**Product**
A pneumatic gripper with two jaws that swing apart radially, for pick-and-place axes on assembly machines.

**Who needs it and why**
- Machine builders whose grippers must pass over parts without first backing away. Opened jaws must therefore lie behind the gripper's front face.
- The lines run in shifts, and a dropped part stops them.
- 800 a year. This is a premium product: accuracy and life come before cost.

**Grip and motion**
- Both jaws move together, each from parallel to 90° open. They still grip work that lets them go 1° past parallel.
- At 6 bar: at least 40 N on each finger, 50 mm from its swing axis, up to 1° open.
- With the air lost: at least 12 N at the same place.
- Payload 0.5 kg, held by pads with a friction coefficient of 0.3.
- Full swing in 0.5 s or less each way at 6 bar.
- Angular play of a jaw within 1° of parallel: 0.15° at most.

**Loads and duty**
- Each jaw withstands 100 N along its length and 6.2 N m about its swing axis.
- Air at 4 to 8 bar; 5 to 60 °C.
- Ten million cycles between greasings.
- Some customers bar copper alloys and PTFE.

**Size and mass**
- Closed: within 60 × 32 × 110 mm. Open span: 120 mm at most.
- 360 g at most, without fingers.

**Must fit**
- Handling axes: two M5 threads, 34 mm apart, with 7 mm centring seats, on both wide faces; two more such threads in the base.
- Customers' fingers: two M5 threads, 12 mm apart, with 7 mm seats, on each jaw's outer face.
- M5 air ports.
- Round 4 mm proximity switches.

---

**Much torque at the grip, little room for stroke**

The grip target sets the layout. 40 N at 50 mm is 2 N m per jaw, so 4 N m for both, at 6 bar and up to 1° open. Without air, 12 N per finger asks for 1.2 N m. The rest of the 90° swing only has to carry the fingers.

One central piston keeps the jaws coupled. A 20 mm bore with a 7 mm rod pushes 314 mm² × 0.6 MPa = 188 N and pulls 276 mm² × 0.6 MPa = 166 N. Closing should be the pull stroke, because a spring around the rod can then help it and take over when the air fails.

I first try a rack and two pinions. Its lever is constant: a 15.5 mm stroke over 90° gives 15.5/1.57 = 9.9 mm. With about 50 N from a spring, that makes 216 N × 9.9 mm = 2.1 N m, half of what I need. With this bore, 4 N m takes a stroke of 29 mm even before friction. That makes the gripper about 14 mm taller than the 97.5 mm I draw below, which breaks the 110 mm limit. A pin on each jaw in a level slot is simpler, but at the same stroke, swinging 45° either side of level, its lever at the closed end is only 7.7 mm.

So the lever must change during the swing. I put a straight track in an arm of each jaw and let a roller on the rising guide run in it. With the jaws parallel the track stands at 74° and works as a wedge; as the jaw opens, the track turns towards level and the jaw swings fast. The pivots lie 18.5 mm from the centre, the rollers 12 mm, and the track's middle line passes 3.5 mm from the pivot. Piston travel per radian is then 41 mm at parallel, 37 mm at 1° open, 17 mm at 10° and 6 mm at its least, near 57°. The stroke from parallel to 90° is 15.5 mm.

At 1° open, air alone gives 166 N × 37 mm = 6.1 N m. I estimate that friction takes about a fifth, which leaves 4.8 N m, or 48 N per finger. The price is a weak grip on work that stops the jaws far from parallel. Customers must size their fingers to meet the work near 0°.

The jaws can go 1.5° past parallel before the piston meets the cap, so slightly undersize work still takes the force.

**The spring against the lowest air pressure**

The spring has 1.6 mm wire, 18.5 mm outside diameter and 6.5 active coils, so its rate is about 2.1 N/mm. Compressed from 56.5 to 33.3 mm it gives 49 N at parallel, and about 82 N fully open. At 1° open, 50 N × 37 mm / 2 / 50 mm is 18 N per finger, or about 14 N after friction.

Opening has to beat this spring at 4 bar. The 20 mm piston pushes 126 N, which leaves 44 N at the end of the stroke. A 16 mm piston would push 80 N and stall against the same spring force. Near 57° the surplus is 52 N on a 6 mm lever, only 0.31 N m for both jaws before friction, so heavy fingers will need more pressure.

The wire is worked hard: 8 × 82 × 16.9 / (π × 1.6³), with 1.13 for curvature, is about 975 MPa when open. I specify valve spring wire, shot-peened and preset. Piston and bush guide the spring from inside only, so it can swell freely in the bore.

**Track, roller and guide**

6.2 N m on a jaw at parallel puts 6200/11.4 = 545 N on its roller. Closing at 8 bar gives nearly the same just before the stop: 267 N / (2 × cos 75.5°) = 533 N. On a 5 mm roller with 4.7 mm of straight contact, 545 N means about 1300 MPa, where case-hardened steel endures some 1500. Both surfaces must therefore be hard and ground. The roller is 100Cr6, hardened through; the jaw is 16MnCr5, case-hardened below the finger threads. A straight track lets a plain grinding wheel finish it. At the root of the thinner prong, 545 N × 6.1 mm on a section 5 × 3.6 mm gives about 305 MPa, and 330 MPa at the closed stop. Even with 1.4 for the notch that is 460 MPa, under the core's yield of some 590 MPa.

Most of the roller force is sideways. When both jaws grip equally it cancels inside the guide; when one jaw is loaded, 524 N remains. I don't want that on a 7 mm rod. The guide gets a rib, 18 mm across, whose ends slide in 6 mm ways in the slot walls. The contact is about 55 mm², so the mean pressure is near 10 MPa. The guide is 42CrMo4 with an induction-hardened rib, ground to the measured width of the ways.

Play adds up at the roller: 0.004 mm each at pivot, roller bore and track, and 0.008 mm at the rib. 0.020 mm over 11.4 mm is 0.10°, and 0.11° at 1° open. Only gauging and pairing by grade gives such fits. At 800 a year that is acceptable handwork for a premium product.

Each jaw turns on a hardened 4 mm pin pressed into both head walls. With 545 N and the 100 N along the jaw added, bending over the 10 mm slot is 645 × 10/8/6.28 = 130 MPa.

**One body for air, pivots and mounting**

The housing is 6061-T6, milled from bar, bored and hard anodised. Casting or extrusion would need tooling for 800 pieces, and the bore, ways and cross drillings would still have to be cut. The lower body is 44 × 28 mm; the head widens to 50 mm for metal outside the pivots. The head is 0.2 mm lower on each wide face, so a mounting plate clears it.

M5 ports in the rear face lead through 0.5 mm restrictors to upright galleries, and from there to each chamber. Screws with a PTFE-free sealant close the drillings. Aluminium lets the ring magnet under the piston act on switches in two outside grooves. No cable runs inside.

The rod runs in a turned acetal bush; bronze is barred. The bush drops its rod seal into an open seat that the housing wall shuts. The bore widens downward from 20 to 21 and 22 mm, so the cap's O-ring passes the circlip groove, and the piston's ring passes the lower feed, without touching an edge.

**Putting it together**

Plugs, restrictors and the bush go in first. Rollers are pinned into the guide with a feeler leaf backing the cheek, the rod is screwed on, and this group drops in from above. Each jaw slides over its roller, then its pivot pin is pressed in from the rear. Spring, piston, cap and circlip follow from below, and the cover closes the head. For new seals, the circlip and the piston screw free everything down to the bush, and the pivot pins stay in place. Two plugs in the head open as grease ports.

**Against the brief**

- Swing 90°, and 1° past parallel: met, with 1.5° past.
- Opened jaws behind the front face: met, by 15.6 mm.
- 40 N per finger at 6 bar: 48 N at 1° open by estimate; friction to be tested.
- 12 N without air: about 14 N by estimate; to be tested.
- 0.5 kg: 2 × 0.3 × 48 N = 29 N of hold with air, and about 8 N without, against a weight of 4.9 N. Met by calculation, but on the spring alone the axis should stop gently, within (8 − 4.9)/0.5 = 6 m/s²; customers have yet to confirm that.
- 0.5 s swing: to be tested; the restrictors can be changed.
- Play 0.15°: within 1° of parallel 0.11° at worst at 20 °C, and 0.12° at 60 °C, where the ways open by 0.003 mm; met if the graded fits hold and wear adds under 0.005 mm, which the life test must show. It grows further open.
- 100 N and 6.2 N m: met with the jaws parallel, by the stresses above. At the open stop, to be tested: the roller then takes 6200/7.8 = 795 N, mostly upward, which tilts the guide if one jaw is loaded and pulls some 1,530 N through the rod's M3 screws if both are. Screws, bush and the 1.2 mm wall above it must be worked out for this before release. Work fixed off centre is a weak spot: one jaw then takes the whole closing torque, 215 N × 41 mm = 8.8 N m before friction at 6 bar, and 11.1 N m at 8 bar. This stays open: the customer's mounting must give sideways, or jaw, roller and guide be made stronger.
- 4 to 8 bar: opening at 4 bar isn't shown, as the thin margin of 0.31 N m is before friction; to be tested with fingers. If they stall, the spring needs a lower rate.
- 5 to 60 °C: at 5 °C the ways close on the rib by only 0.001 mm; seals and bush to be tested at both ends.
- Ten million cycles: to be tested, the spring first, then the tracks.
- No copper alloys or PTFE: met by every material listed; the grease must be free of both too.
- Size: met, 50.6 × 28 × 97.5 mm closed (limit 60 × 32 × 110) and 108 mm across open (limit 120).
- Mass: met, 320 g at most, of 360 g.
- Mounting, finger, air and switch interfaces: met by M5 threads with 7 mm seats, 34 mm apart on the wide faces and 12 mm on the jaws, M5 ports and 4.2 mm switch grooves. Switching is to be tested. The base threads lie 38.9 mm apart, on a diagonal; if buyers need 34 mm there, they must move.
- Cost: not costed. Grinding and pairing will dominate it.

design.py (build123d, millimetres) builds the pieces and their assembly, and ends with product, the parts list, where each made piece names the folder of its shop programs. Its other words: bodies: what moves as one, the first standing still; joins: how the copies of a body hold; joints: a tree, each at 0 in the pose drawn; flexible: thin and springy; stops: copies that meet at the end of a range; loops: pins that close a linkage; springs: their two ends; order: each copy with the way it comes from, and how far; show: about six seconds of the product at work; along: threaded on before the wire is fixed; yearly: how many are made in a year; spec: the ratings, loads, sizes and flows of such a product; drives: what moves each axis; tools: tool points with their payload.

FILE: design.py
"""Pneumatic radial gripper, size 20, with a closing spring: a piston lifts a guide, whose two rollers run in a straight track in each jaw and swing it through 90 degrees."""
import math
from itertools import zip_longest

from build123d import *


def sin(degrees):
    return math.sin(math.radians(degrees))


def cos(degrees):
    return math.cos(math.radians(degrees))


PITCH = {2.5: 0.45, 3: 0.5, 4: 0.7, 5: 0.8, 6: 1}  # ISO 261 coarse threads
DRILL_POINT = 140
EDGE = 0.2  # edge break
LEAD = 0.3  # lead-in chamfer
SEAL_LEAD_ANGLE = 30  # lead-in of a bore that takes a seal, from its wall
ROOT_R = 0.5  # root of a step in hardened steel
FIT = 0.004  # play at each pivot, roller bore and track, which are ground and paired by grade; with the rib's play a jaw rocks 0.1 degree

# Housing, outside
BODY_W, BODY_T, BODY_H = 44, 28, 47.7
HEAD_W, HEAD_T, HEAD_TOP = 50, 27.6, 75
HEAD_END_R, HEAD_CORNER_R = 40, 0.5
SLOT_W, SLOT_Z = 10, 56
PIVOT_X, PIVOT_Z, PIVOT_D, PIVOT_L = 18.5, 62, 4, 27.8
PIVOT_HOLE = 3.98  # press fit for a DIN 5402 needle roller, which a flat ram drives in until it lands on the lower body
SEAT_D, SEAT_DEPTH = 7, 1.6  # 7 H8 for a ZBH-7 centring sleeve
MOUNT_M, MOUNT_X, MOUNT_Z, MOUNT_THREAD = 5, 17, 43, 9
BASE_MOUNT_Y, BASE_MOUNT_DRILL = 9.5, 11.2  # two threads on a diagonal of the base
SENSOR_X, SENSOR_TOP = 8.5, 44.6  # C-slots for 4 mm round proximity switches
SENSOR_D, SENSOR_MOUTH, SENSOR_CENTRE, SENSOR_MOUTH_DEPTH = 4.2, 3.4, 1.9, 3
GREASE_X, GREASE_Z = 5.5, 61.2

# Air ways
PLUG_M, PLUG_L, PLUG_THREAD = 3, 3, 4
PORT_X, PORT_Z = 15, 15.5
PORT_M, PORT_THREAD, PORT_DRILL = 5, 5.5, 7.5  # M5 ports (ISO 16030) in the rear face
JET_D, JET_DEPTH = 0.5, 8.2  # a restrictor behind each port sets the stroke times
GALLERY_Y = -3
GALLERY_M, GALLERY_PLUG_L, GALLERY_THREAD, GALLERY_PAST = 4, 3, 4.2, 1.5  # galleries from the base
OPEN_FEED_Z = 5.6
CLOSE_FEED_Z = 36  # cross drilling and plug in the right side
FEED_D, FEED_DRILL, FEED_DEPTH = 1, 9, 13

# Cylinder
BORE = 20
CLIP_BORE, CAP_BORE, CAP_BORE_TOP = 22, 21, 6.15  # stepped, so that the cap's ring passes the clip groove, and the piston's the feed, without touching
CLIP_GROOVE_D, CLIP_GROOVE_W, CLIP_Z = 23, 1.1, 1.5  # DIN 472 22 x 1
CLIP_T, CLIP_LUG, CLIP_B, CLIP_HOLE, CLIP_GAP = 1, 4.2, 2.5, 2, 5.1
BUSH_BORE, BUSH_TOP, BUSH_FLANGE = 19, 46.7, 2.7
ROD_HOLE = 7.3  # in the wall over the bush, which backs the rod seal
POCKET_L, POCKET_R, POCKET_FLOOR = 41.6, 4.2, 47.9  # room in the head for the guide and the jaws' arms
WAY_W, WAY_L, WAY_R, WAY_MOUTH = 6, 23.4, 2.6, 0.5  # a way in each wall of the slot takes the guide's side load
HARD_COAT = 0.025  # on slot, ways and bore, half of it outward: it leaves the jaws 0.025 of side play; the ways are milled so much wider, and have WAY_W when coated

# Cover
COVER_T, NOTCH_X, NOTCH_W = 4.8, 12.3, 10.2
TONGUE_W, TONGUE_H = 9.8, 0.5  # locates the cover in the jaw slot
SCREW_M, SCREW_L, SCREW_X, SCREW_Y = 2.5, 8, 18.2, 10.1
SCREW_CLEAR, SCREW_CBORE, SCREW_CBORE_DEPTH = 2.7, 5, 2.6
SCREW_THREAD, SCREW_DRILL = 6.7, 8.2
STOP_M, STOP_PLUG_L = 6, 5  # thread for the accessory screw that limits the opening

# Jaw, from its pivot: +x is outward
SWING = 90
PAST = 1.5  # the jaws close so far past parallel, so that undersize work takes the piston's force and not the cap
JAW_W, JAW_IN, JAW_OUT, JAW_TIP = 9.95, 2.2, 6.8, 35.5
HEEL_R, STEP_Z = 5.7, 13.4
FINGER_M, FINGER_HOLES = 5, (18.5, 30.5)
HUB_R, HUB_ANGLE, ARM_W = 3.5, 60, 5  # beyond its hub the arm is a tongue that runs between the guide's cheeks

# The arm's track is straight: steep where the jaw grips, which multiplies the grip, and level in the fast swing
TRACK_W, TRACK_SLOPE, TRACK_OFFSET = 5, 74, 3.5  # width, slope with the jaws parallel, and distance of its middle line from the pivot
TRACK_END, TRACK_MOUTH = 5.3, 13.4  # along the track, from the pivot: the centre of its round end, and its mouth
INNER_PRONG = [(3.5, 9.8), (11, 9), (TRACK_MOUTH, 6.6)]  # along and across the track; this prong opens the jaw
OUTER_PRONG, OUTER_PRONG_ROOT = (TRACK_MOUTH, -1.3), 4.8  # this one closes it
ARM_TOP_Z, JAW_FILLET = 6, 2.6

# Guide: a fork at each end holds a roller on a pressed pin
PIN_X, EYE_R = 12, 2.7
DRIVE_PIN_D, DRIVE_PIN_L, DRIVE_PIN_HOLE = 3, 9.8, 2.985  # press fit for a DIN 5402 needle roller
ROLLER_L = 5.1  # it has end play in its fork: a slotted feeler leaf fills the gap and backs the upper cheek while the pin is pressed in, and is then drawn out
GUIDE_H, GUIDE_T, GUIDE_TOP_W = 9, 9.6, 10
FORK_W, FORK_ROOT_X, FORK_ROOT_R = 5.3, 3.3, 20
RIB_T, RIB_PLAY = 18, 0.008  # both ends of the rib slide in the ways, to whose measured width it is ground
RIB_LEAD, RIB_LEAD_ANGLE = 0.6, 20  # its flanks run out in ramps, which ride on the grease

# Rod, piston, bush, cap, spring
ROD_D, ROD_BORE = 6.97, 7.06  # 7 f8 in bush and piston, with room to leave the side load to the ways
PILOT_BORE, PILOT_D, PILOT_L = 5, 4.96, 3  # the rod's end in the guide
NOSE_D, NOSE_L, ROD_RING = 5.4, 1.6, (5, 1)  # its end in the piston, where a ring shuts the way past the screw
ROD_M, ROD_SCREW_SINK, ROD_SCREW_CLEAR = 3, 0.2, 3.2  # an ISO 10642 screw at each end
PISTON_SCREW_L, GUIDE_SCREW_L, ROD_THREAD, ROD_DRILL = 10, 12, 8.8, 10.5
PISTON_D, PISTON_H, PISTON_FLOOR, PISTON_BOSS_H, PISTON_LAND = 19.85, 9, 3.2, 2.2, 0.9
PISTON_RING, PISTON_GROOVE_D, PISTON_GROOVE_W = (17, 1.5), 17.4, 1.9
MAGNET_OD, MAGNET_ID, MAGNET_H, MAGNET_SEAT = 17, 11, 2, 10.9
BUSH_D = 19.05
BUSH_RING, CAP_RING, STATIC_GROOVE_W, STATIC_GROOVE_DEPTH = (17, 1), (19, 1), 1.3, 0.8
ROD_SEAL_ID, ROD_SEAL_OD, ROD_SEAL_H, ROD_SEAL_GROOVE = 7, 10, 2.2, 2.5
ROD_SEAL_LIPS = (0.05, 0.2)  # the inner and outer lip stand so far proud
CAP_D, CAP_H, CAP_FLANGE_D, CAP_LAND, CAP_HUB_D, CAP_HUB_H = 20.92, 2.7, 21.7, 0.9, 12.5, 2.1
CAP_DISH_D, CAP_DISH = 17.6, 1.6
SPRING_OD, SPRING_WIRE, SPRING_COILS, SPRING_FREE = 18.5, 1.6, 6.5, 56.5  # 49 N on parallel jaws, 82 N open; 555 to 975 MPa over the whole stroke
SPIGOT_D = 14.9  # piston and bush guide the spring from inside only, so that it is free to swell

# Worked out
COVER_TOP = HEAD_TOP + COVER_T
CLIP_GROOVE_TOP = CLIP_Z + CLIP_GROOVE_W
CAP_Z = CLIP_Z + CLIP_T
PISTON_STOP_Z = CAP_Z + CAP_H - CAP_DISH
BORE_TOP = BUSH_TOP - BUSH_FLANGE
SEAL_SLOPE = math.tan(math.radians(SEAL_LEAD_ANGLE))
SEAL_LEAD = LEAD / SEAL_SLOPE
CAP_LEAD, BORE_LEAD, BUSH_LEAD, CAP_CONE = ((wide - narrow) / 2 / SEAL_SLOPE for wide, narrow in ((CLIP_BORE, CAP_BORE), (CAP_BORE, BORE), (BORE, BUSH_BORE), (CAP_FLANGE_D, CAP_D)))
SENSOR_END = SENSOR_TOP - SENSOR_MOUTH / 2
JAW_BORE, ROLLER_BORE, ROLLER_D = PIVOT_D + FIT, DRIVE_PIN_D + FIT, TRACK_W - FIT
RIB_W = WAY_W - RIB_PLAY


def roller_z(opening):
    """Height of the rollers, with the jaws open by that angle."""
    slope = TRACK_SLOPE - opening
    return PIVOT_Z + (TRACK_OFFSET - (PIVOT_X - PIN_X) * sin(slope)) / cos(slope)


PIN_Z = roller_z(0)
STROKE, OVERTRAVEL = roller_z(SWING) - PIN_Z, PIN_Z - roller_z(-PAST)
GUIDE_Z = PIN_Z - EYE_R
PISTON_Z = PISTON_STOP_Z + OVERTRAVEL
PISTON_GROOVE_Z = PISTON_BOSS_H + PISTON_LAND
PISTON_FACE = PISTON_GROOVE_Z + PISTON_GROOVE_W + PISTON_LAND
SPRING_Z = PISTON_Z + PISTON_FACE
SPRING_FITTED = BORE_TOP - SPRING_Z
BUSH_Z = PISTON_Z + PISTON_H + STROKE
BUSH_L = BUSH_TOP - BUSH_Z
ROD_Z = PISTON_Z + PISTON_FLOOR
ROD_L = GUIDE_Z - ROD_Z
ROD_SCREW_HEAD = 2.24 * ROD_M
ROD_SINK_D = ROD_SCREW_HEAD + 2 * ROD_SCREW_SINK
SIDES = (1, -1)
SCREW_PLACES = [(i * SCREW_X, j * SCREW_Y) for i in SIDES for j in SIDES]
BASE_MOUNTS = [(i * MOUNT_X, -i * BASE_MOUNT_Y) for i in SIDES]
FEEDS = [(-1, OPEN_FEED_Z), (1, CLOSE_FEED_Z)]  # side, height
GALLERIES = [(-1, PORT_Z + GALLERY_PAST), (1, CLOSE_FEED_Z + GALLERY_PAST)]  # side, depth
UP = (Align.CENTER, Align.CENTER, Align.MIN)
DOWN = (Align.CENTER, Align.CENTER, Align.MAX)


def core(m):
    """Tap drill of a metric thread."""
    return round(m - PITCH[m], 2)


def front(x, z, t=BODY_T):
    return Plane((x, -t / 2, z), x_dir=(0, 0, 1), z_dir=(0, -1, 0)).location


def rear(x, z, t=BODY_T):
    return Plane((x, t / 2, z), x_dir=(0, 0, 1), z_dir=(0, 1, 0)).location


def flank(side, y, z):
    return Plane((side * BODY_W / 2, y, z), x_dir=(0, 0, 1), z_dir=(side, 0, 0)).location


def base(x, y):
    return Plane((x, y, 0), z_dir=(0, 0, -1)).location


def stepped_hole(*steps, point=True, mouth=0, sink=0):
    """The room of a hole that runs down from z = 0 in steps of (diameter, depth); mouth chamfers the first step and sink the second."""
    outline, top = [(0, 0)], 0
    for (d, depth), bevel in zip_longest(steps, (mouth, sink)[:len(steps)], fillvalue=0):
        if bevel:
            outline.append((d / 2 + bevel, -top))
        outline += [(d / 2, -top - bevel), (d / 2, -depth)]
        top = depth
    outline.append((0, -top - point * steps[-1][0] / 2 / math.tan(math.radians(DRILL_POINT / 2))))
    with BuildPart(mode=Mode.PRIVATE) as hole:
        with BuildSketch(Plane.XZ):
            Polygon(*outline, align=None)
        revolve(axis=Axis.Z)
    return hole.part


def head_outline():
    """Plan of the head and its cover: flat faces, curved ends."""
    with BuildSketch(mode=Mode.PRIVATE) as outline:
        Rectangle(HEAD_W + 2, HEAD_T)
        for side in SIDES:
            with Locations((side * (HEAD_W / 2 - HEAD_END_R), 0)):
                Circle(HEAD_END_R, mode=Mode.INTERSECT)
        fillet(outline.vertices(), HEAD_CORNER_R)
    return outline.sketch


def make_housing():
    with BuildPart() as housing:
        with BuildSketch(Plane.XY.offset(BODY_H)):
            add(head_outline())
        extrude(amount=HEAD_TOP - BODY_H)
        chamfer(housing.edges().group_by(Axis.Z)[-1], EDGE)
        Box(BODY_W, BODY_T, BODY_H, align=UP)

        # Jaw slot, and the pocket under it
        with BuildSketch(Plane.YZ):
            with BuildLine():
                Polyline((0, SLOT_Z), (SLOT_W / 2, SLOT_Z), (SLOT_W / 2, HEAD_TOP - LEAD), (SLOT_W / 2 + LEAD, HEAD_TOP), (0, HEAD_TOP))
                mirror(about=Plane.YZ)
            make_face()
        extrude(amount=HEAD_W, both=True, mode=Mode.SUBTRACT)
        with BuildSketch(Plane.XY.offset(POCKET_FLOOR)):
            RectangleRounded(POCKET_L, SLOT_W, POCKET_R)
        extrude(amount=SLOT_Z - POCKET_FLOOR, mode=Mode.SUBTRACT)

        # Ways for the guide, with their lead-in
        for floor, taper in ((POCKET_FLOOR, 0), (HEAD_TOP - LEAD, -45)):
            with BuildSketch(Plane.XY.offset(floor)):
                RectangleRounded(WAY_W, WAY_L, WAY_R)
            extrude(amount=HEAD_TOP - floor, taper=taper, mode=Mode.SUBTRACT)
        with BuildSketch(Plane.XY.offset(POCKET_FLOOR)) as mouths:
            Rectangle(WAY_W + 4 * WAY_MOUTH, SLOT_W + 2 * WAY_MOUTH)
            chamfer(mouths.vertices(), 2 * WAY_MOUTH)
        extrude(amount=HEAD_TOP - POCKET_FLOOR, mode=Mode.SUBTRACT)

        # Cylinder: clip groove, seat of the cap, bore and seat of the rod bush, each behind its lead-in; the rod's hole
        with BuildSketch(Plane.XZ):
            Polygon((0, 0), (CLIP_BORE / 2 + LEAD, 0), (CLIP_BORE / 2, SEAL_LEAD),
                    (CLIP_BORE / 2, CLIP_Z), (CLIP_GROOVE_D / 2, CLIP_Z), (CLIP_GROOVE_D / 2, CLIP_GROOVE_TOP), (CLIP_BORE / 2, CLIP_GROOVE_TOP),
                    (CAP_BORE / 2, CLIP_GROOVE_TOP + CAP_LEAD), (CAP_BORE / 2, CAP_BORE_TOP), (BORE / 2, CAP_BORE_TOP + BORE_LEAD),
                    (BORE / 2, BORE_TOP - BUSH_LEAD), (BUSH_BORE / 2, BORE_TOP),
                    (BUSH_BORE / 2, BUSH_TOP), (0, BUSH_TOP), align=None)
        revolve(axis=Axis.Z, mode=Mode.SUBTRACT)
        with Locations((0, 0, POCKET_FLOOR)):
            add(stepped_hole((ROD_HOLE, POCKET_FLOOR - BORE_TOP), point=False, mouth=EDGE), mode=Mode.SUBTRACT)

        # Sensor slots
        with Locations(*[base(side * SENSOR_X, SENSOR_CENTRE - BODY_T / 2) for side in SIDES]):
            add(stepped_hole((SENSOR_D, SENSOR_END)), mode=Mode.SUBTRACT)
        with BuildSketch(Plane.XZ.offset(BODY_T / 2)):
            with GridLocations(2 * SENSOR_X, 0, 2, 1):
                SlotOverall(2 * SENSOR_TOP, SENSOR_MOUTH, rotation=90)
        extrude(amount=-SENSOR_MOUTH_DEPTH, mode=Mode.SUBTRACT)

        # Mounting threads with their centring seats
        with Locations(*[face(side * MOUNT_X, MOUNT_Z) for side in SIDES for face in (front, rear)]):
            add(stepped_hole((SEAT_D, SEAT_DEPTH), (MOUNT_M, MOUNT_THREAD), (core(MOUNT_M), BODY_T / 2), point=False, mouth=EDGE, sink=EDGE), mode=Mode.SUBTRACT)
        with Locations(*[base(x, y) for x, y in BASE_MOUNTS]):
            add(stepped_hole((SEAT_D, SEAT_DEPTH), (MOUNT_M, MOUNT_THREAD), (core(MOUNT_M), BASE_MOUNT_DRILL), mouth=EDGE, sink=EDGE), mode=Mode.SUBTRACT)

        # Pivot holes, grease ports, cover threads
        for face, mouth in ((front, EDGE), (rear, LEAD)):  # the pins go in from the rear
            with Locations(*[face(side * PIVOT_X, PIVOT_Z, HEAD_T) for side in SIDES]):
                add(stepped_hole((PIVOT_HOLE, HEAD_T / 2), point=False, mouth=mouth), mode=Mode.SUBTRACT)
        with Locations(*[front(side * GREASE_X, GREASE_Z, HEAD_T) for side in SIDES]):
            add(stepped_hole((PLUG_M, PLUG_THREAD), (core(PLUG_M), HEAD_T / 2)), mode=Mode.SUBTRACT)
        with Locations(*[(x, y, HEAD_TOP) for x, y in SCREW_PLACES]):
            add(stepped_hole((SCREW_M, SCREW_THREAD), (core(SCREW_M), SCREW_DRILL)), mode=Mode.SUBTRACT)

        # Air: port, restrictor, drilling through to the front, gallery, feed into the cylinder. The left one opens, the right one closes
        with Locations(*[rear(side * PORT_X, PORT_Z) for side in SIDES]):
            add(stepped_hole((PORT_M, PORT_THREAD), (core(PORT_M), PORT_DRILL)), mode=Mode.SUBTRACT)
            add(stepped_hole((PLUG_M, JET_DEPTH + PLUG_THREAD), point=False), mode=Mode.SUBTRACT)
        with Locations(*[front(side * PORT_X, PORT_Z) for side in SIDES]):
            add(stepped_hole((PLUG_M, PLUG_THREAD), (core(PLUG_M), BODY_T - PORT_DRILL)), mode=Mode.SUBTRACT)
        for side, depth in GALLERIES:
            with Locations(base(side * PORT_X, GALLERY_Y)):
                add(stepped_hole((GALLERY_M, GALLERY_THREAD), (core(GALLERY_M), depth)), mode=Mode.SUBTRACT)
        with Locations(*[flank(side, GALLERY_Y, z) for side, z in FEEDS]):
            add(stepped_hole((PLUG_M, PLUG_THREAD), (core(PLUG_M), FEED_DRILL)), mode=Mode.SUBTRACT)
            add(stepped_hole((FEED_D, FEED_DEPTH)), mode=Mode.SUBTRACT)
    return housing.part


def make_cover():
    with BuildPart() as cover:
        with BuildSketch():
            add(head_outline())
        extrude(amount=COVER_T)
        chamfer(cover.edges().filter_by(Plane.XY), EDGE)
        Box(2 * NOTCH_X, TONGUE_W, TONGUE_H, align=DOWN)
        with GridLocations(2 * NOTCH_X + HEAD_W, 0, 2, 1):
            Box(HEAD_W, NOTCH_W, COVER_T, align=UP, mode=Mode.SUBTRACT)
        with Locations(*[(x, y, COVER_T) for x, y in SCREW_PLACES]):
            add(stepped_hole((SCREW_CBORE, SCREW_CBORE_DEPTH), (SCREW_CLEAR, COVER_T), point=False, mouth=EDGE), mode=Mode.SUBTRACT)
        Hole(STOP_M / 2)
    return cover.part


def on_arm(along, across):
    """A point of the jaw, so far from the pivot along its track, and so far across it toward the inner prong."""
    return along * Vector(-cos(TRACK_SLOPE), -sin(TRACK_SLOPE)) + across * Vector(-sin(TRACK_SLOPE), cos(TRACK_SLOPE))


def jaw_outline():
    """Side view of a jaw: post, round heel and arm."""
    root = on_arm(OUTER_PRONG_ROOT, -math.sqrt(HEEL_R**2 - OUTER_PRONG_ROOT**2))
    step = (HEEL_R, STEP_Z - (JAW_OUT - HEEL_R))
    with BuildSketch(mode=Mode.PRIVATE) as outline:
        with BuildLine():
            Polyline((HEEL_R, 0), step, (JAW_OUT, STEP_Z), (JAW_OUT, JAW_TIP), (-JAW_IN, JAW_TIP), (-JAW_IN, ARM_TOP_Z),
                     *[on_arm(*corner) for corner in (*INNER_PRONG, OUTER_PRONG)], root)
            RadiusArc(root, (HEEL_R, 0), -HEEL_R)
        make_face()
        fillet([outline.vertices().sort_by_distance(corner)[0] for corner in (step, (-JAW_IN, ARM_TOP_Z), root)], JAW_FILLET)
    return outline.sketch


def hub_edge():
    """Where the jaw's full width ends: from the post round the hub to the heel."""
    hub_end = Vector(-HUB_R * cos(HUB_ANGLE), -HUB_R * sin(HUB_ANGLE))
    return Vector(-HUB_R, TRACK_MOUTH), Vector(-HUB_R, 0), hub_end, hub_end + TRACK_MOUTH * Vector(sin(HUB_ANGLE), -cos(HUB_ANGLE))


def cheek_room():
    """What a flank of the jaw gives up to a cheek of the guide, from its floor at z = 0."""
    top, hub_start, hub_end, heel = hub_edge()
    with BuildPart(mode=Mode.PRIVATE) as room:
        with BuildSketch():
            with BuildLine():
                RadiusArc(hub_start, hub_end, -HUB_R)
                Polyline(hub_end, heel, (heel.X, -PIVOT_X), (-PIVOT_X, -PIVOT_X), (-PIVOT_X, top.Y), top, hub_start)
            make_face()
        extrude(amount=JAW_W, dir=(0, 0, 1))
        fillet(room.edges().group_by(Axis.Z)[0], ROOT_R)
    return room.part


def make_jaw():
    with BuildPart() as jaw:
        with BuildSketch(Plane.XZ):
            add(jaw_outline())
        extrude(amount=JAW_W / 2, both=True)
        chamfer(jaw.edges().filter_by(Plane.XZ), EDGE)

        # The tongue
        room = Plane.XZ.offset(ARM_W / 2) * cheek_room()
        add([room, room.mirror(Plane.XZ)], mode=Mode.SUBTRACT)

        # The track, open at the arm's free end, with a lead-in for the roller
        with BuildSketch(Plane.XZ):
            with Locations(on_arm(TRACK_MOUTH, TRACK_OFFSET)):
                SlotCenterToCenter(2 * (TRACK_MOUTH - TRACK_END), TRACK_W, rotation=TRACK_SLOPE)
                RegularPolygon(TRACK_W / 2 + LEAD, 4, rotation=TRACK_SLOPE)
        extrude(amount=JAW_W / 2, both=True, mode=Mode.SUBTRACT)

        with Locations(front(0, 0, JAW_W), rear(0, 0, JAW_W)):
            add(stepped_hole((JAW_BORE, JAW_W / 2), point=False, mouth=LEAD), mode=Mode.SUBTRACT)

        # Finger threads with their centring seats
        with Locations(*[Plane.YZ.offset(JAW_OUT).shift_origin((JAW_OUT, 0, z)) for z in FINGER_HOLES]):
            add(stepped_hole((SEAT_D, SEAT_DEPTH), (FINGER_M, JAW_OUT + JAW_IN), point=False, mouth=EDGE, sink=EDGE), mode=Mode.SUBTRACT)
    return jaw.part


def guide_outline():
    """Face of the guide: from its top it slopes down to an eye at each end."""
    eye, corner = Vector(PIN_X, EYE_R), Vector(GUIDE_TOP_W / 2, GUIDE_H)
    to_corner = corner - eye
    angle = math.degrees(math.atan2(to_corner.Y, to_corner.X) - math.acos(EYE_R / to_corner.length))
    touch = eye + EYE_R * Vector(cos(angle), sin(angle))
    with BuildSketch(mode=Mode.PRIVATE) as outline:
        with BuildLine():
            Line((0, 0), (PIN_X, 0))
            ThreePointArc((PIN_X, 0), (PIN_X + EYE_R, EYE_R), touch)
            Polyline(touch, corner, (0, GUIDE_H))
            mirror(about=Plane.YZ)
        make_face()
    return outline.sketch


def rib_flank():
    """The rib's right flank from below, with a ramp at each end that runs on past the guide."""
    x, ramp = RIB_W / 2, 2 * RIB_LEAD * math.tan(math.radians(RIB_LEAD_ANGLE))
    return [(x - ramp, -RIB_LEAD), (x, RIB_LEAD), (x, GUIDE_H - RIB_LEAD), (x - ramp, GUIDE_H + RIB_LEAD)]


def beside_rib():
    """The room on the right of the rib, from the guide's face at z = 0."""
    with BuildPart(mode=Mode.PRIVATE) as room:
        with BuildSketch():
            Polygon(*rib_flank()[::-1], (PIVOT_X, -GUIDE_H), (PIVOT_X, 2 * GUIDE_H), align=None)
        extrude(amount=RIB_T, dir=(0, 0, 1))
        fillet(room.edges().group_by(Axis.Z)[0], ROOT_R)
    return room.part


def make_guide():
    with BuildPart() as guide:
        with BuildSketch(Plane.XZ):
            add(guide_outline())
        extrude(amount=RIB_T / 2, both=True)
        room = Plane.XZ.offset(GUIDE_T / 2) * beside_rib()
        rooms = [room, room.mirror(Plane.XZ)]
        add(rooms + [room.mirror(Plane.YZ) for room in rooms], mode=Mode.SUBTRACT)

        # The forks and their pin holes. Their roots, which are not hardened, have the arc and the sharp corners of the side and face cutter
        with BuildSketch(Plane.XZ):
            with Locations(*[(side * (FORK_ROOT_X + FORK_ROOT_R), EYE_R) for side in SIDES]):
                Circle(FORK_ROOT_R)
        extrude(amount=FORK_W / 2, both=True, mode=Mode.SUBTRACT)
        with Locations(*[front(side * PIN_X, EYE_R, GUIDE_T) for side in SIDES]):
            add(stepped_hole((DRIVE_PIN_HOLE, GUIDE_T), point=False, mouth=LEAD), mode=Mode.SUBTRACT)

        with Locations(base(0, 0)):
            add(stepped_hole((PILOT_BORE, PILOT_L + LEAD), point=False, mouth=LEAD), mode=Mode.SUBTRACT)
        with Locations((0, 0, GUIDE_H)):
            CounterSinkHole(ROD_SCREW_CLEAR / 2, ROD_SINK_D / 2, counter_sink_angle=90)
    return guide.part


def make_roller():
    with BuildPart() as roller:
        Cylinder(ROLLER_D / 2, ROLLER_L)
        Hole(ROLLER_BORE / 2)
        chamfer(roller.edges().filter_by(GeomType.CIRCLE), EDGE)
    return roller.part


def make_rod():
    r, nose, pilot, top = ROD_D / 2, NOSE_D / 2, PILOT_D / 2, ROD_L + PILOT_L
    with BuildPart() as rod:
        with BuildSketch(Plane.XZ):
            Polygon((0, 0), (nose - LEAD, 0), (nose, LEAD), (nose, NOSE_L), (r - LEAD, NOSE_L), (r, NOSE_L + SEAL_LEAD),
                    (r, ROD_L - EDGE), (r - EDGE, ROD_L), (pilot, ROD_L), (pilot, top - LEAD), (pilot - LEAD, top), (0, top), align=None)
        revolve(axis=Axis.Z)
        with Locations(base(0, 0), (0, 0, top)):
            add(stepped_hole((ROD_M, ROD_THREAD), (core(ROD_M), ROD_DRILL)), mode=Mode.SUBTRACT)
    return rod.part


def make_piston():
    """The magnet sits on its boss, the spring on its face, and the rod deep in its spigot."""
    r, boss, spigot, groove_top = PISTON_D / 2, MAGNET_SEAT / 2, SPIGOT_D / 2, PISTON_GROOVE_Z + PISTON_GROOVE_W
    with BuildPart() as piston:
        with BuildSketch(Plane.XZ):
            Polygon((0, 0), (boss - LEAD, 0), (boss, LEAD), (boss, PISTON_BOSS_H), (r - LEAD, PISTON_BOSS_H), (r, PISTON_BOSS_H + LEAD),
                    (r, PISTON_GROOVE_Z), (PISTON_GROOVE_D / 2, PISTON_GROOVE_Z), (PISTON_GROOVE_D / 2, groove_top), (r, groove_top),
                    (r, PISTON_FACE - LEAD), (r - LEAD, PISTON_FACE), (spigot, PISTON_FACE),
                    (spigot, PISTON_H - SEAL_LEAD), (spigot - LEAD, PISTON_H), (0, PISTON_H), align=None)
            Polygon((0, PISTON_FLOOR), (ROD_BORE / 2, PISTON_FLOOR), (ROD_BORE / 2, PISTON_H - SEAL_LEAD), (ROD_BORE / 2 + LEAD, PISTON_H), (0, PISTON_H),
                    align=None, mode=Mode.SUBTRACT)
        revolve(axis=Axis.Z)
        with Locations(base(0, 0)):
            CounterSinkHole(ROD_SCREW_CLEAR / 2, ROD_SINK_D / 2, counter_sink_angle=90)
    return piston.part


def make_rod_bush():
    """Its neck guides rod and spring, and stops the piston when the jaws are open. The rod seal drops into an open seat on top, which the housing shuts."""
    r, neck, bore, seat = BUSH_D / 2, SPIGOT_D / 2, ROD_BORE / 2, ROD_SEAL_OD / 2
    flange, floor = BUSH_L - BUSH_FLANGE, BUSH_L - ROD_SEAL_GROOVE
    groove, root = flange + (BUSH_FLANGE - STATIC_GROOVE_W) / 2, BUSH_BORE / 2 - STATIC_GROOVE_DEPTH
    with BuildPart() as bush:
        with BuildSketch(Plane.XZ):
            Polygon((bore + LEAD, 0), (neck - LEAD, 0), (neck, SEAL_LEAD), (neck, flange), (r, flange),
                    (r, groove), (root, groove), (root, groove + STATIC_GROOVE_W), (r, groove + STATIC_GROOVE_W),
                    (r, BUSH_L - LEAD), (r - LEAD, BUSH_L), (seat + LEAD, BUSH_L), (seat, BUSH_L - SEAL_LEAD),
                    (seat, floor), (bore + LEAD, floor), (bore, floor - LEAD), (bore, LEAD), align=None)
        revolve(axis=Axis.Z)
    return bush.part


def make_cap():
    """Its cone stops in the housing's lead-in, and its flange bears on the circlip."""
    r, flange, hub = CAP_D / 2, CAP_FLANGE_D / 2, CAP_HUB_D / 2
    root, groove_top = CAP_BORE / 2 - STATIC_GROOVE_DEPTH, CAP_LAND + STATIC_GROOVE_W
    with BuildPart() as cap:
        with BuildSketch(Plane.XZ):
            Polygon((0, -CAP_HUB_H), (hub - LEAD, -CAP_HUB_H), (hub, LEAD - CAP_HUB_H), (hub, 0), (flange, 0), (flange, CAP_LAND - CAP_CONE),
                    (r, CAP_LAND), (root, CAP_LAND), (root, groove_top), (r, groove_top),
                    (r, CAP_H - EDGE), (r - EDGE, CAP_H), (0, CAP_H), align=None)
        revolve(axis=Axis.Z)
        with Locations((0, 0, CAP_H)):  # the magnet dips into the dish, and the piston's boss stops on its floor
            add(stepped_hole((CAP_DISH_D, CAP_DISH), point=False, mouth=LEAD), mode=Mode.SUBTRACT)
    return cap.part


def make_spring():
    with BuildPart() as spring:
        Cylinder(SPRING_OD / 2, SPRING_FITTED, align=UP)
        Hole(SPRING_OD / 2 - SPRING_WIRE)
    return spring.part


# Bought pieces


def make_magnet():
    with BuildPart() as magnet:
        Cylinder(MAGNET_OD / 2, MAGNET_H, align=UP)
        Hole(MAGNET_ID / 2)
        chamfer(magnet.edges().filter_by(GeomType.CIRCLE), EDGE)
    return magnet.part


def make_o_ring(bore, cord):
    with BuildPart() as ring:
        Torus((bore + cord) / 2, cord / 2)
    return ring.part


def make_rod_seal():
    """U-cup with its heel on z = 0; the lips open to +z. The outer one grips the groove, the inner one lies lightly on the rod."""
    r, w, h = ROD_SEAL_ID / 2, (ROD_SEAL_OD - ROD_SEAL_ID) / 2, ROD_SEAL_H
    inner, outer = ([(0.3, 1), (0.08, 1), (-lip / w, 0.82), (0.05, 0.4), (0.05, 0)] for lip in ROD_SEAL_LIPS)
    with BuildPart() as seal:
        with BuildSketch(Plane.XZ):
            Polygon((r + w / 2, 0.55 * h), *[(r + a * w, b * h) for a, b in inner], *[(r + (1 - a) * w, b * h) for a, b in outer[::-1]], align=None)
        revolve(axis=Axis.Z)
    return seal.part


def make_circlip():
    outer = CLIP_GROOVE_D / 2
    reach, across = outer - CLIP_LUG + CLIP_HOLE, CLIP_GAP / 2 + CLIP_HOLE
    turn = math.asin(across / reach)
    with BuildPart() as clip:
        with BuildSketch() as flat:
            Circle(outer + CLIP_B)
            with Locations((0, -0.2 * CLIP_B)):
                Circle(outer - 0.8 * CLIP_B, mode=Mode.SUBTRACT)
            with Locations(Location((0, 0, 0), (0, 0, math.degrees(turn)))):
                with Locations((-CLIP_GAP / 4, -outer)):
                    Rectangle(2 * CLIP_HOLE + CLIP_GAP / 2, 2 * CLIP_LUG)
            mirror(about=Plane.YZ)
            Circle(outer, mode=Mode.INTERSECT)
            Rectangle(CLIP_GAP, 2 * outer, align=(Align.CENTER, Align.MAX), mode=Mode.SUBTRACT)
            fillet(flat.vertices(), 0.2 * CLIP_B)
            with Locations(*[(side * across, -reach * math.cos(turn)) for side in SIDES]):
                Circle(CLIP_HOLE / 2, mode=Mode.SUBTRACT)
        extrude(amount=CLIP_T)
    return clip.part


def make_pin(d, length):
    with BuildPart() as pin:
        Cylinder(d / 2, length)
        chamfer(pin.edges().filter_by(GeomType.CIRCLE), 0.06 * d)
    return pin.part


def hex_socket(key, depth, top=0):
    with BuildPart(mode=Mode.PRIVATE) as socket:
        with BuildSketch(Plane.XY.offset(top)) as hexagon:
            RegularPolygon(key / 2, 6, major_radius=False)
        extrude(hexagon.sketch, amount=-depth)
    return socket.part


def make_set_screw(m, length, orifice=0):
    with BuildPart() as screw:
        Cylinder(m / 2, length, align=DOWN)
        chamfer(screw.edges().sort_by(Axis.Z)[0], 0.11 * m)
        chamfer(screw.edges().sort_by(Axis.Z)[-1], 0.05 * m)
        add(hex_socket(m / 2, 0.4 * length), mode=Mode.SUBTRACT)
        if orifice:
            Hole(orifice / 2)
    return screw.part


def make_cover_screw():
    head_d, key = 4.5, 2  # ISO 4762 M2.5
    with BuildPart() as screw:
        Cylinder(head_d / 2, SCREW_M, align=UP)
        Cylinder(SCREW_M / 2, SCREW_L, align=DOWN)
        chamfer([screw.edges().sort_by(Axis.Z)[end] for end in (0, -1)], 0.1 * SCREW_M)
        add(hex_socket(key, 0.55 * SCREW_M, SCREW_M), mode=Mode.SUBTRACT)
    return screw.part


def make_rod_screw(length):
    key = 2  # ISO 10642 M3
    with BuildPart() as screw:
        Cone(ROD_M / 2, ROD_SCREW_HEAD / 2, (ROD_SCREW_HEAD - ROD_M) / 2, align=DOWN)
        Cylinder(ROD_M / 2, length, align=DOWN)
        chamfer(screw.edges().sort_by(Axis.Z)[0], 0.1 * ROD_M)
        add(hex_socket(key, 0.4 * ROD_M), mode=Mode.SUBTRACT)
    return screw.part


if __name__ == "__main__":
    jaw, roller, cover_screw = make_jaw(), make_roller(), make_cover_screw()
    pivot_pin, drive_pin = make_pin(PIVOT_D, PIVOT_L), make_pin(DRIVE_PIN_D, DRIVE_PIN_L)
    plug, base_plug, restrictor = make_set_screw(PLUG_M, PLUG_L), make_set_screw(GALLERY_M, GALLERY_PLUG_L), make_set_screw(PLUG_M, PLUG_L, JET_D)
    assembly = Compound(children=[
        Location() * make_housing(),  # Housing-1
        Location((0, 0, HEAD_TOP)) * make_cover(),  # Cover-1
        *[Location((x, y, COVER_TOP - SCREW_CBORE_DEPTH)) * cover_screw for x, y in SCREW_PLACES],  # Cover screw
        Location((0, 0, COVER_TOP)) * make_set_screw(STOP_M, STOP_PLUG_L),  # Cover plug-1
        *[Location((side * PIVOT_X, 0, PIVOT_Z), (0, 0, 90 - 90 * side)) * jaw for side in SIDES],  # Jaw
        *[Location((side * PIVOT_X, (BODY_T - PIVOT_L) / 2, PIVOT_Z), (90, 0, 0)) * pivot_pin for side in SIDES],  # Pivot pin
        *[Location((side * PIN_X, 0, PIN_Z), (90, 0, 0)) * drive_pin for side in SIDES],  # Drive pin
        *[Location((side * PIN_X, 0, PIN_Z), (90, 0, 0)) * roller for side in SIDES],  # Roller
        Location((0, 0, GUIDE_Z)) * make_guide(),  # Guide-1
        Location((0, 0, GUIDE_Z + GUIDE_H - ROD_SCREW_SINK)) * make_rod_screw(GUIDE_SCREW_L),  # Guide screw-1
        Location((0, 0, ROD_Z)) * make_rod(),  # Rod-1
        Location((0, 0, BUSH_Z)) * make_rod_bush(),  # Rod bush-1
        Location((0, 0, BUSH_TOP - BUSH_FLANGE / 2)) * make_o_ring(*BUSH_RING),  # Bush seal-1
        Location((0, 0, BUSH_TOP), (180, 0, 0)) * make_rod_seal(),  # Rod seal-1
        Location((0, 0, SPRING_Z)) * make_spring(),  # Spring-1
        Location((0, 0, PISTON_Z)) * make_piston(),  # Piston-1
        Location((0, 0, PISTON_Z + PISTON_GROOVE_Z + PISTON_GROOVE_W / 2)) * make_o_ring(*PISTON_RING),  # Piston seal-1
        Location((0, 0, ROD_Z + NOSE_L / 2)) * make_o_ring(*ROD_RING),  # Rod end seal-1
        Location((0, 0, PISTON_Z + PISTON_BOSS_H - MAGNET_H)) * make_magnet(),  # Magnet-1
        Location((0, 0, PISTON_Z + ROD_SCREW_SINK), (180, 0, 0)) * make_rod_screw(PISTON_SCREW_L),  # Piston screw-1
        Location((0, 0, CAP_Z)) * make_cap(),  # Cap-1
        Location((0, 0, CAP_Z + CAP_LAND + STATIC_GROOVE_W / 2)) * make_o_ring(*CAP_RING),  # Cap seal-1
        Location((0, 0, CLIP_Z)) * make_circlip(),  # Circlip-1
        *[front(side * GREASE_X, GREASE_Z, HEAD_T) * plug for side in SIDES],  # Plug
        *[front(side * PORT_X, PORT_Z) * plug for side in SIDES],  # Plug
        *[flank(side, GALLERY_Y, z) * plug for side, z in FEEDS],  # Plug
        *[base(side * PORT_X, GALLERY_Y) * base_plug for side in SIDES],  # Base plug
        *[rear(side * PORT_X, PORT_Z, BODY_T - 2 * JET_DEPTH) * restrictor for side in SIDES],  # Restrictor
    ])

product = {
    "name": "Pneumatic radial gripper, size 20, with closing spring",
    "yearly": 800,
    "pieces": {
        "Housing": {"folder": "housing", "material": "aluminium 6061-T6", "finish": "clear hard anodised aluminium"},
        "Cover": {"folder": "cover", "material": "aluminium 6061-T6", "finish": "clear anodised aluminium"},
        "Jaw": {"folder": "jaw", "material": "case-hardening steel 16MnCr5", "finish": "ground steel"},
        "Guide": {"folder": "guide", "material": "alloy steel 42CrMo4", "finish": "steel"},
        "Roller": {"folder": "roller", "material": "bearing steel 100Cr6", "finish": "ground steel"},
        "Rod": {"folder": "rod", "material": "stainless steel 420", "finish": "ground stainless steel"},  # quenched and tempered bar
        "Rod bush": {"folder": "rod_bush", "material": "acetal (POM)", "finish": "white plastic"},
        "Piston": {"folder": "piston", "material": "aluminium 6061-T6", "finish": "hard anodised aluminium"},
        "Cap": {"folder": "cap", "material": "aluminium 6061-T6", "finish": "clear anodised aluminium"},
        "Spring": {"folder": "spring", "material": "spring steel", "finish": "phosphated steel"},  # valve spring wire EN 10270-2 VDSiCr, shot-peened and preset
        "Magnet": {"bought": f"plastic-bonded ring magnet {MAGNET_OD} x {MAGNET_ID} x {MAGNET_H}, magnetised along", "material": "bonded neodymium magnet", "finish": "dark grey plastic", "grams": 1.6},
        "Piston seal": {"bought": "ORING 17x1.5", "material": "rubber NBR"},
        "Bush seal": {"bought": "ORING 17x1", "material": "rubber NBR"},
        "Cap seal": {"bought": "ORING 19x1", "material": "rubber NBR"},
        "Rod end seal": {"bought": "ORING 5x1", "material": "rubber NBR"},
        "Rod seal": {"bought": "pneumatic rod seal 7 x 10 x 2.2, polyurethane u-cup, 10 bar", "material": "polyurethane rubber (TPU), 85 shore A", "finish": "blue", "grams": 0.1},
        "Circlip": {"bought": "bore circlip DIN 472 22 x 1, groove 23 x 1.1", "material": "spring steel", "finish": "blackened spring steel", "grams": 1.012, "flexible": True},
        "Pivot pin": {"bought": "needle roller 4 x 27.8, grade G2, hardened steel, DIN 5402", "material": "hardened steel, 60 HRC", "finish": "ground steel", "grams": 2.73},
        "Drive pin": {"bought": "needle roller 3 x 9.8, grade G2, hardened steel, DIN 5402", "material": "hardened steel, 60 HRC", "finish": "ground steel", "grams": 0.54},
        "Cover screw": {"bought": "ISO4762 M2.5x8", "finish": "zinc steel"},  # with threadlocker
        "Piston screw": {"bought": "ISO10642 M3x10"},  # with threadlocker
        "Guide screw": {"bought": "ISO10642 M3x12"},  # with threadlocker
        "Cover plug": {"bought": "ISO4026 M6x5", "finish": "zinc steel"},  # set flush, with removable threadlocker
        "Plug": {"bought": "ISO4026 M3x3", "finish": "zinc steel"},  # with thread sealant
        "Base plug": {"bought": "ISO4026 M4x3", "finish": "zinc steel"},  # with thread sealant
        "Restrictor": {"bought": "orifice screw M3 x 3, bore 0.5, hexagon socket", "material": "stainless steel 303", "finish": "stainless steel", "grams": 0.13,  # with thread sealant
                       "threads": [{"male": True, "d": PLUG_M, "pitch": PITCH[PLUG_M], "from": [0, 0, 0], "to": [0, 0, -PLUG_L]}]},
    },
    "bodies": {
        "housing": ["Housing-1"],
        "piston": ["Piston-1", "Piston seal-1", "Rod end seal-1", "Magnet-1", "Piston screw-1", "Rod-1", "Guide-1", "Guide screw-1", "Drive pin-1", "Drive pin-2"],
        "right jaw": ["Jaw-1"],
        "left jaw": ["Jaw-2"],
        "right roller": ["Roller-1"],
        "left roller": ["Roller-2"],
    },
    "joins": [
        ["Pivot pin-1", "Housing-1", "press"], ["Pivot pin-2", "Housing-1", "press"],
        ["Drive pin-1", "Guide-1", "press"], ["Drive pin-2", "Guide-1", "press"],
        ["Rod bush-1", "Housing-1", "press"],  # light: air and spring hold it against the wall, and it pulls out from below with both its seals
        ["Magnet-1", "Piston-1", "glue"],
    ],
    "joints": [
        {"name": "piston", "type": "slide", "on": "housing", "moves": "piston", "at": [0, 0, PISTON_Z], "axis": [0, 0, 1], "range": [-OVERTRAVEL, STROKE]},
        {"name": "right jaw", "type": "hinge", "on": "housing", "moves": "right jaw", "at": [PIVOT_X, 0, PIVOT_Z], "axis": [0, 1, 0], "range": [-PAST, SWING]},
        {"name": "left jaw", "type": "hinge", "on": "housing", "moves": "left jaw", "at": [-PIVOT_X, 0, PIVOT_Z], "axis": [0, -1, 0], "range": [-PAST, SWING]},
        {"name": "right roller", "type": "hinge", "on": "piston", "moves": "right roller", "at": [PIN_X, 0, PIN_Z], "axis": [0, 1, 0]},
        {"name": "left roller", "type": "hinge", "on": "piston", "moves": "left roller", "at": [-PIN_X, 0, PIN_Z], "axis": [0, -1, 0]},
    ],
    "stops": [
        {"joint": "piston", "at": -OVERTRAVEL, "between": ["Piston-1", "Cap-1"]},
        {"joint": "piston", "at": STROKE, "between": ["Piston-1", "Rod bush-1"]},
    ],
    "loops": [
        {"between": ["right jaw", "right roller"], "type": "slot", "at": [PIN_X, 0, PIN_Z], "axis": [0, 1, 0], "along": [cos(TRACK_SLOPE), 0, sin(TRACK_SLOPE)]},
        {"between": ["left jaw", "left roller"], "type": "slot", "at": [-PIN_X, 0, PIN_Z], "axis": [0, 1, 0], "along": [-cos(TRACK_SLOPE), 0, sin(TRACK_SLOPE)]},
    ],
    "springs": [{"copy": "Spring-1", "from": ["piston", [0, 0, SPRING_Z]], "to": ["housing", [0, 0, BORE_TOP]]}],
    # Supply: air at 4 to 8 bar from a 5/2 valve, on two M5 ports. Nothing inside is electric
    # Grip of both jaws from air at 6 bar, after friction: 5.3 N m closing and 6.1 opening on parallel jaws; closing 6.3 at the stop, 4.8 at 1 degree open, 0.9 to 2.4 beyond 10
    # The spring alone, before friction, keeps 20 N on each finger 50 from its pivot, 18 N at 1 degree open. At 8 bar a roller bears 490 to 540 N, which is 1300 MPa on its track at most
    # Rated and peak are the push at 6 and 8 bar; the pull is 165 and 220 N, and the spring's
    "drives": [{"joint": "piston", "by": ["Housing-1", "Piston-1"], "rated": 188, "peak": 251, "speed": 68}],
    "tools": [{"on": f"Jaw-{n}", "at": [side * (PIVOT_X - JAW_IN), 0, PIVOT_Z + JAW_TIP], "payload_kg": 0.25} for n, side in enumerate(SIDES, 1)],  # 0.5 kg between the jaws
    "order": [  # housing, guide, rollers, jaws and pins come as a set, gauged and paired
        {"put": ["Housing-1"]},
        {"put": ["Plug-1", "Plug-2", "Plug-3", "Plug-4"], "from": [0, -1, 0], "travel": 8},
        {"put": ["Plug-5"], "from": [-1, 0, 0], "travel": 8},
        {"put": ["Plug-6"], "from": [1, 0, 0], "travel": 8},
        {"put": ["Base plug-1", "Base plug-2"], "from": [0, 0, -1], "travel": 8},
        {"put": ["Restrictor-1", "Restrictor-2"], "from": [0, 1, 0], "travel": 16},
        {"group": "bush", "steps": [
            {"put": ["Rod bush-1"]},
            {"put": ["Rod seal-1"], "from": [0, 0, 1], "travel": 6},
            {"put": ["Bush seal-1"], "from": [0, 0, 1], "travel": 6}]},
        {"put": ["@bush"], "from": [0, 0, -1], "travel": 52},
        {"group": "guide", "steps": [
            {"put": ["Guide-1"]},
            {"put": ["Roller-1"], "from": [1, 0, 0], "travel": 10},
            {"put": ["Drive pin-1"], "from": [0, -1, 0], "travel": 14},
            {"put": ["Roller-2"], "from": [-1, 0, 0], "travel": 10},
            {"put": ["Drive pin-2"], "from": [0, -1, 0], "travel": 14},
            {"put": ["Rod-1"], "from": [0, 0, -1], "travel": 12},
            {"put": ["Guide screw-1"], "from": [0, 0, 1], "travel": 15}]},
        {"put": ["@guide"], "from": [0, 0, 1], "travel": 75},
        {"put": ["Jaw-1"], "from": [cos(TRACK_SLOPE), 0, sin(TRACK_SLOPE)], "travel": 32},
        {"put": ["Pivot pin-1"], "from": [0, 1, 0], "travel": 32},
        {"put": ["Jaw-2"], "from": [-cos(TRACK_SLOPE), 0, sin(TRACK_SLOPE)], "travel": 32},
        {"put": ["Pivot pin-2"], "from": [0, 1, 0], "travel": 32},
        {"put": ["Spring-1"], "from": [0, 0, -1], "travel": 48},
        {"group": "piston", "steps": [
            {"put": ["Piston-1"]},
            {"put": ["Piston seal-1"], "from": [0, 0, 1], "travel": 8},
            {"put": ["Rod end seal-1"], "from": [0, 0, 1], "travel": 8},
            {"put": ["Magnet-1"], "from": [0, 0, -1], "travel": 6}]},
        {"put": ["@piston"], "from": [0, 0, -1], "travel": 18},
        {"put": ["Piston screw-1"], "from": [0, 0, -1], "travel": 18},
        {"group": "cap", "steps": [
            {"put": ["Cap-1"]},
            {"put": ["Cap seal-1"], "from": [0, 0, 1], "travel": 5}]},
        {"put": ["@cap"], "from": [0, 0, -1], "travel": 10},
        {"put": ["Circlip-1"], "from": [0, 0, -1], "travel": 6},
        {"put": ["Cover-1"], "from": [0, 0, 1], "travel": 28},
        {"put": [f"Cover screw-{n}" for n in (1, 2, 3, 4)], "from": [0, 0, 1], "travel": 14},
        {"put": ["Cover plug-1"], "from": [0, 0, 1], "travel": 10},
    ],
    "show": [
        {"move": {"piston": STROKE}, "seconds": 1.6}, {"move": {"piston": 0}, "seconds": 1.4},
        {"move": {"piston": STROKE / 2}, "seconds": 0.8}, {"move": {"piston": 0}, "seconds": 0.7},
        {"move": {"piston": STROKE}, "seconds": 0.8}, {"move": {"piston": -OVERTRAVEL}, "seconds": 0.7},
    ],
    "spec": {
        "grams": 320, "size": [2 * (PIVOT_X + JAW_OUT), BODY_T, PIVOT_Z + JAW_TIP],
        "mates": [["Housing-1", "M5"], ["Housing-1", f"holes {2 * MOUNT_X}"], ["Jaw-1", "M5"], ["Jaw-2", "M5"]],
        "loads": [{"in": "Housing-1", "bar": 8}, {"joint": "right jaw", "newton_metres": 6.2},
                  {"on": "Jaw-2", "newtons": 100, "way": [0, 0, -1], "at": [-PIVOT_X, 0, PIVOT_Z + JAW_TIP]}],
        "flows": [  # each port feeds its own chamber, and the piston's seal parts the two
            {"of": "air", "bar": 8, "in": [-PORT_X, BODY_T / 2 - 1, PORT_Z], "out": [0, BORE / 2 - 0.6, OPEN_FEED_Z + FEED_D / 2], "bore": JET_D},
            {"of": "air", "bar": 8, "in": [PORT_X, BODY_T / 2 - 1, PORT_Z], "out": [0, (BORE + SPRING_OD) / 4, CLOSE_FEED_Z], "bore": JET_D},
            {"of": "air", "bar": 8, "in": [-PORT_X, BODY_T / 2 - 1, PORT_Z], "out": [PORT_X, BODY_T / 2 - 1, PORT_Z], "shut": {"piston": 0}}],  # shut at every place of the piston
        "work": [{"drive": "piston", "by": "fluid", "out": jaw_joint, "travel": SWING + PAST, "rated": 188} for jaw_joint in ("right jaw", "left jaw")],
    },
}
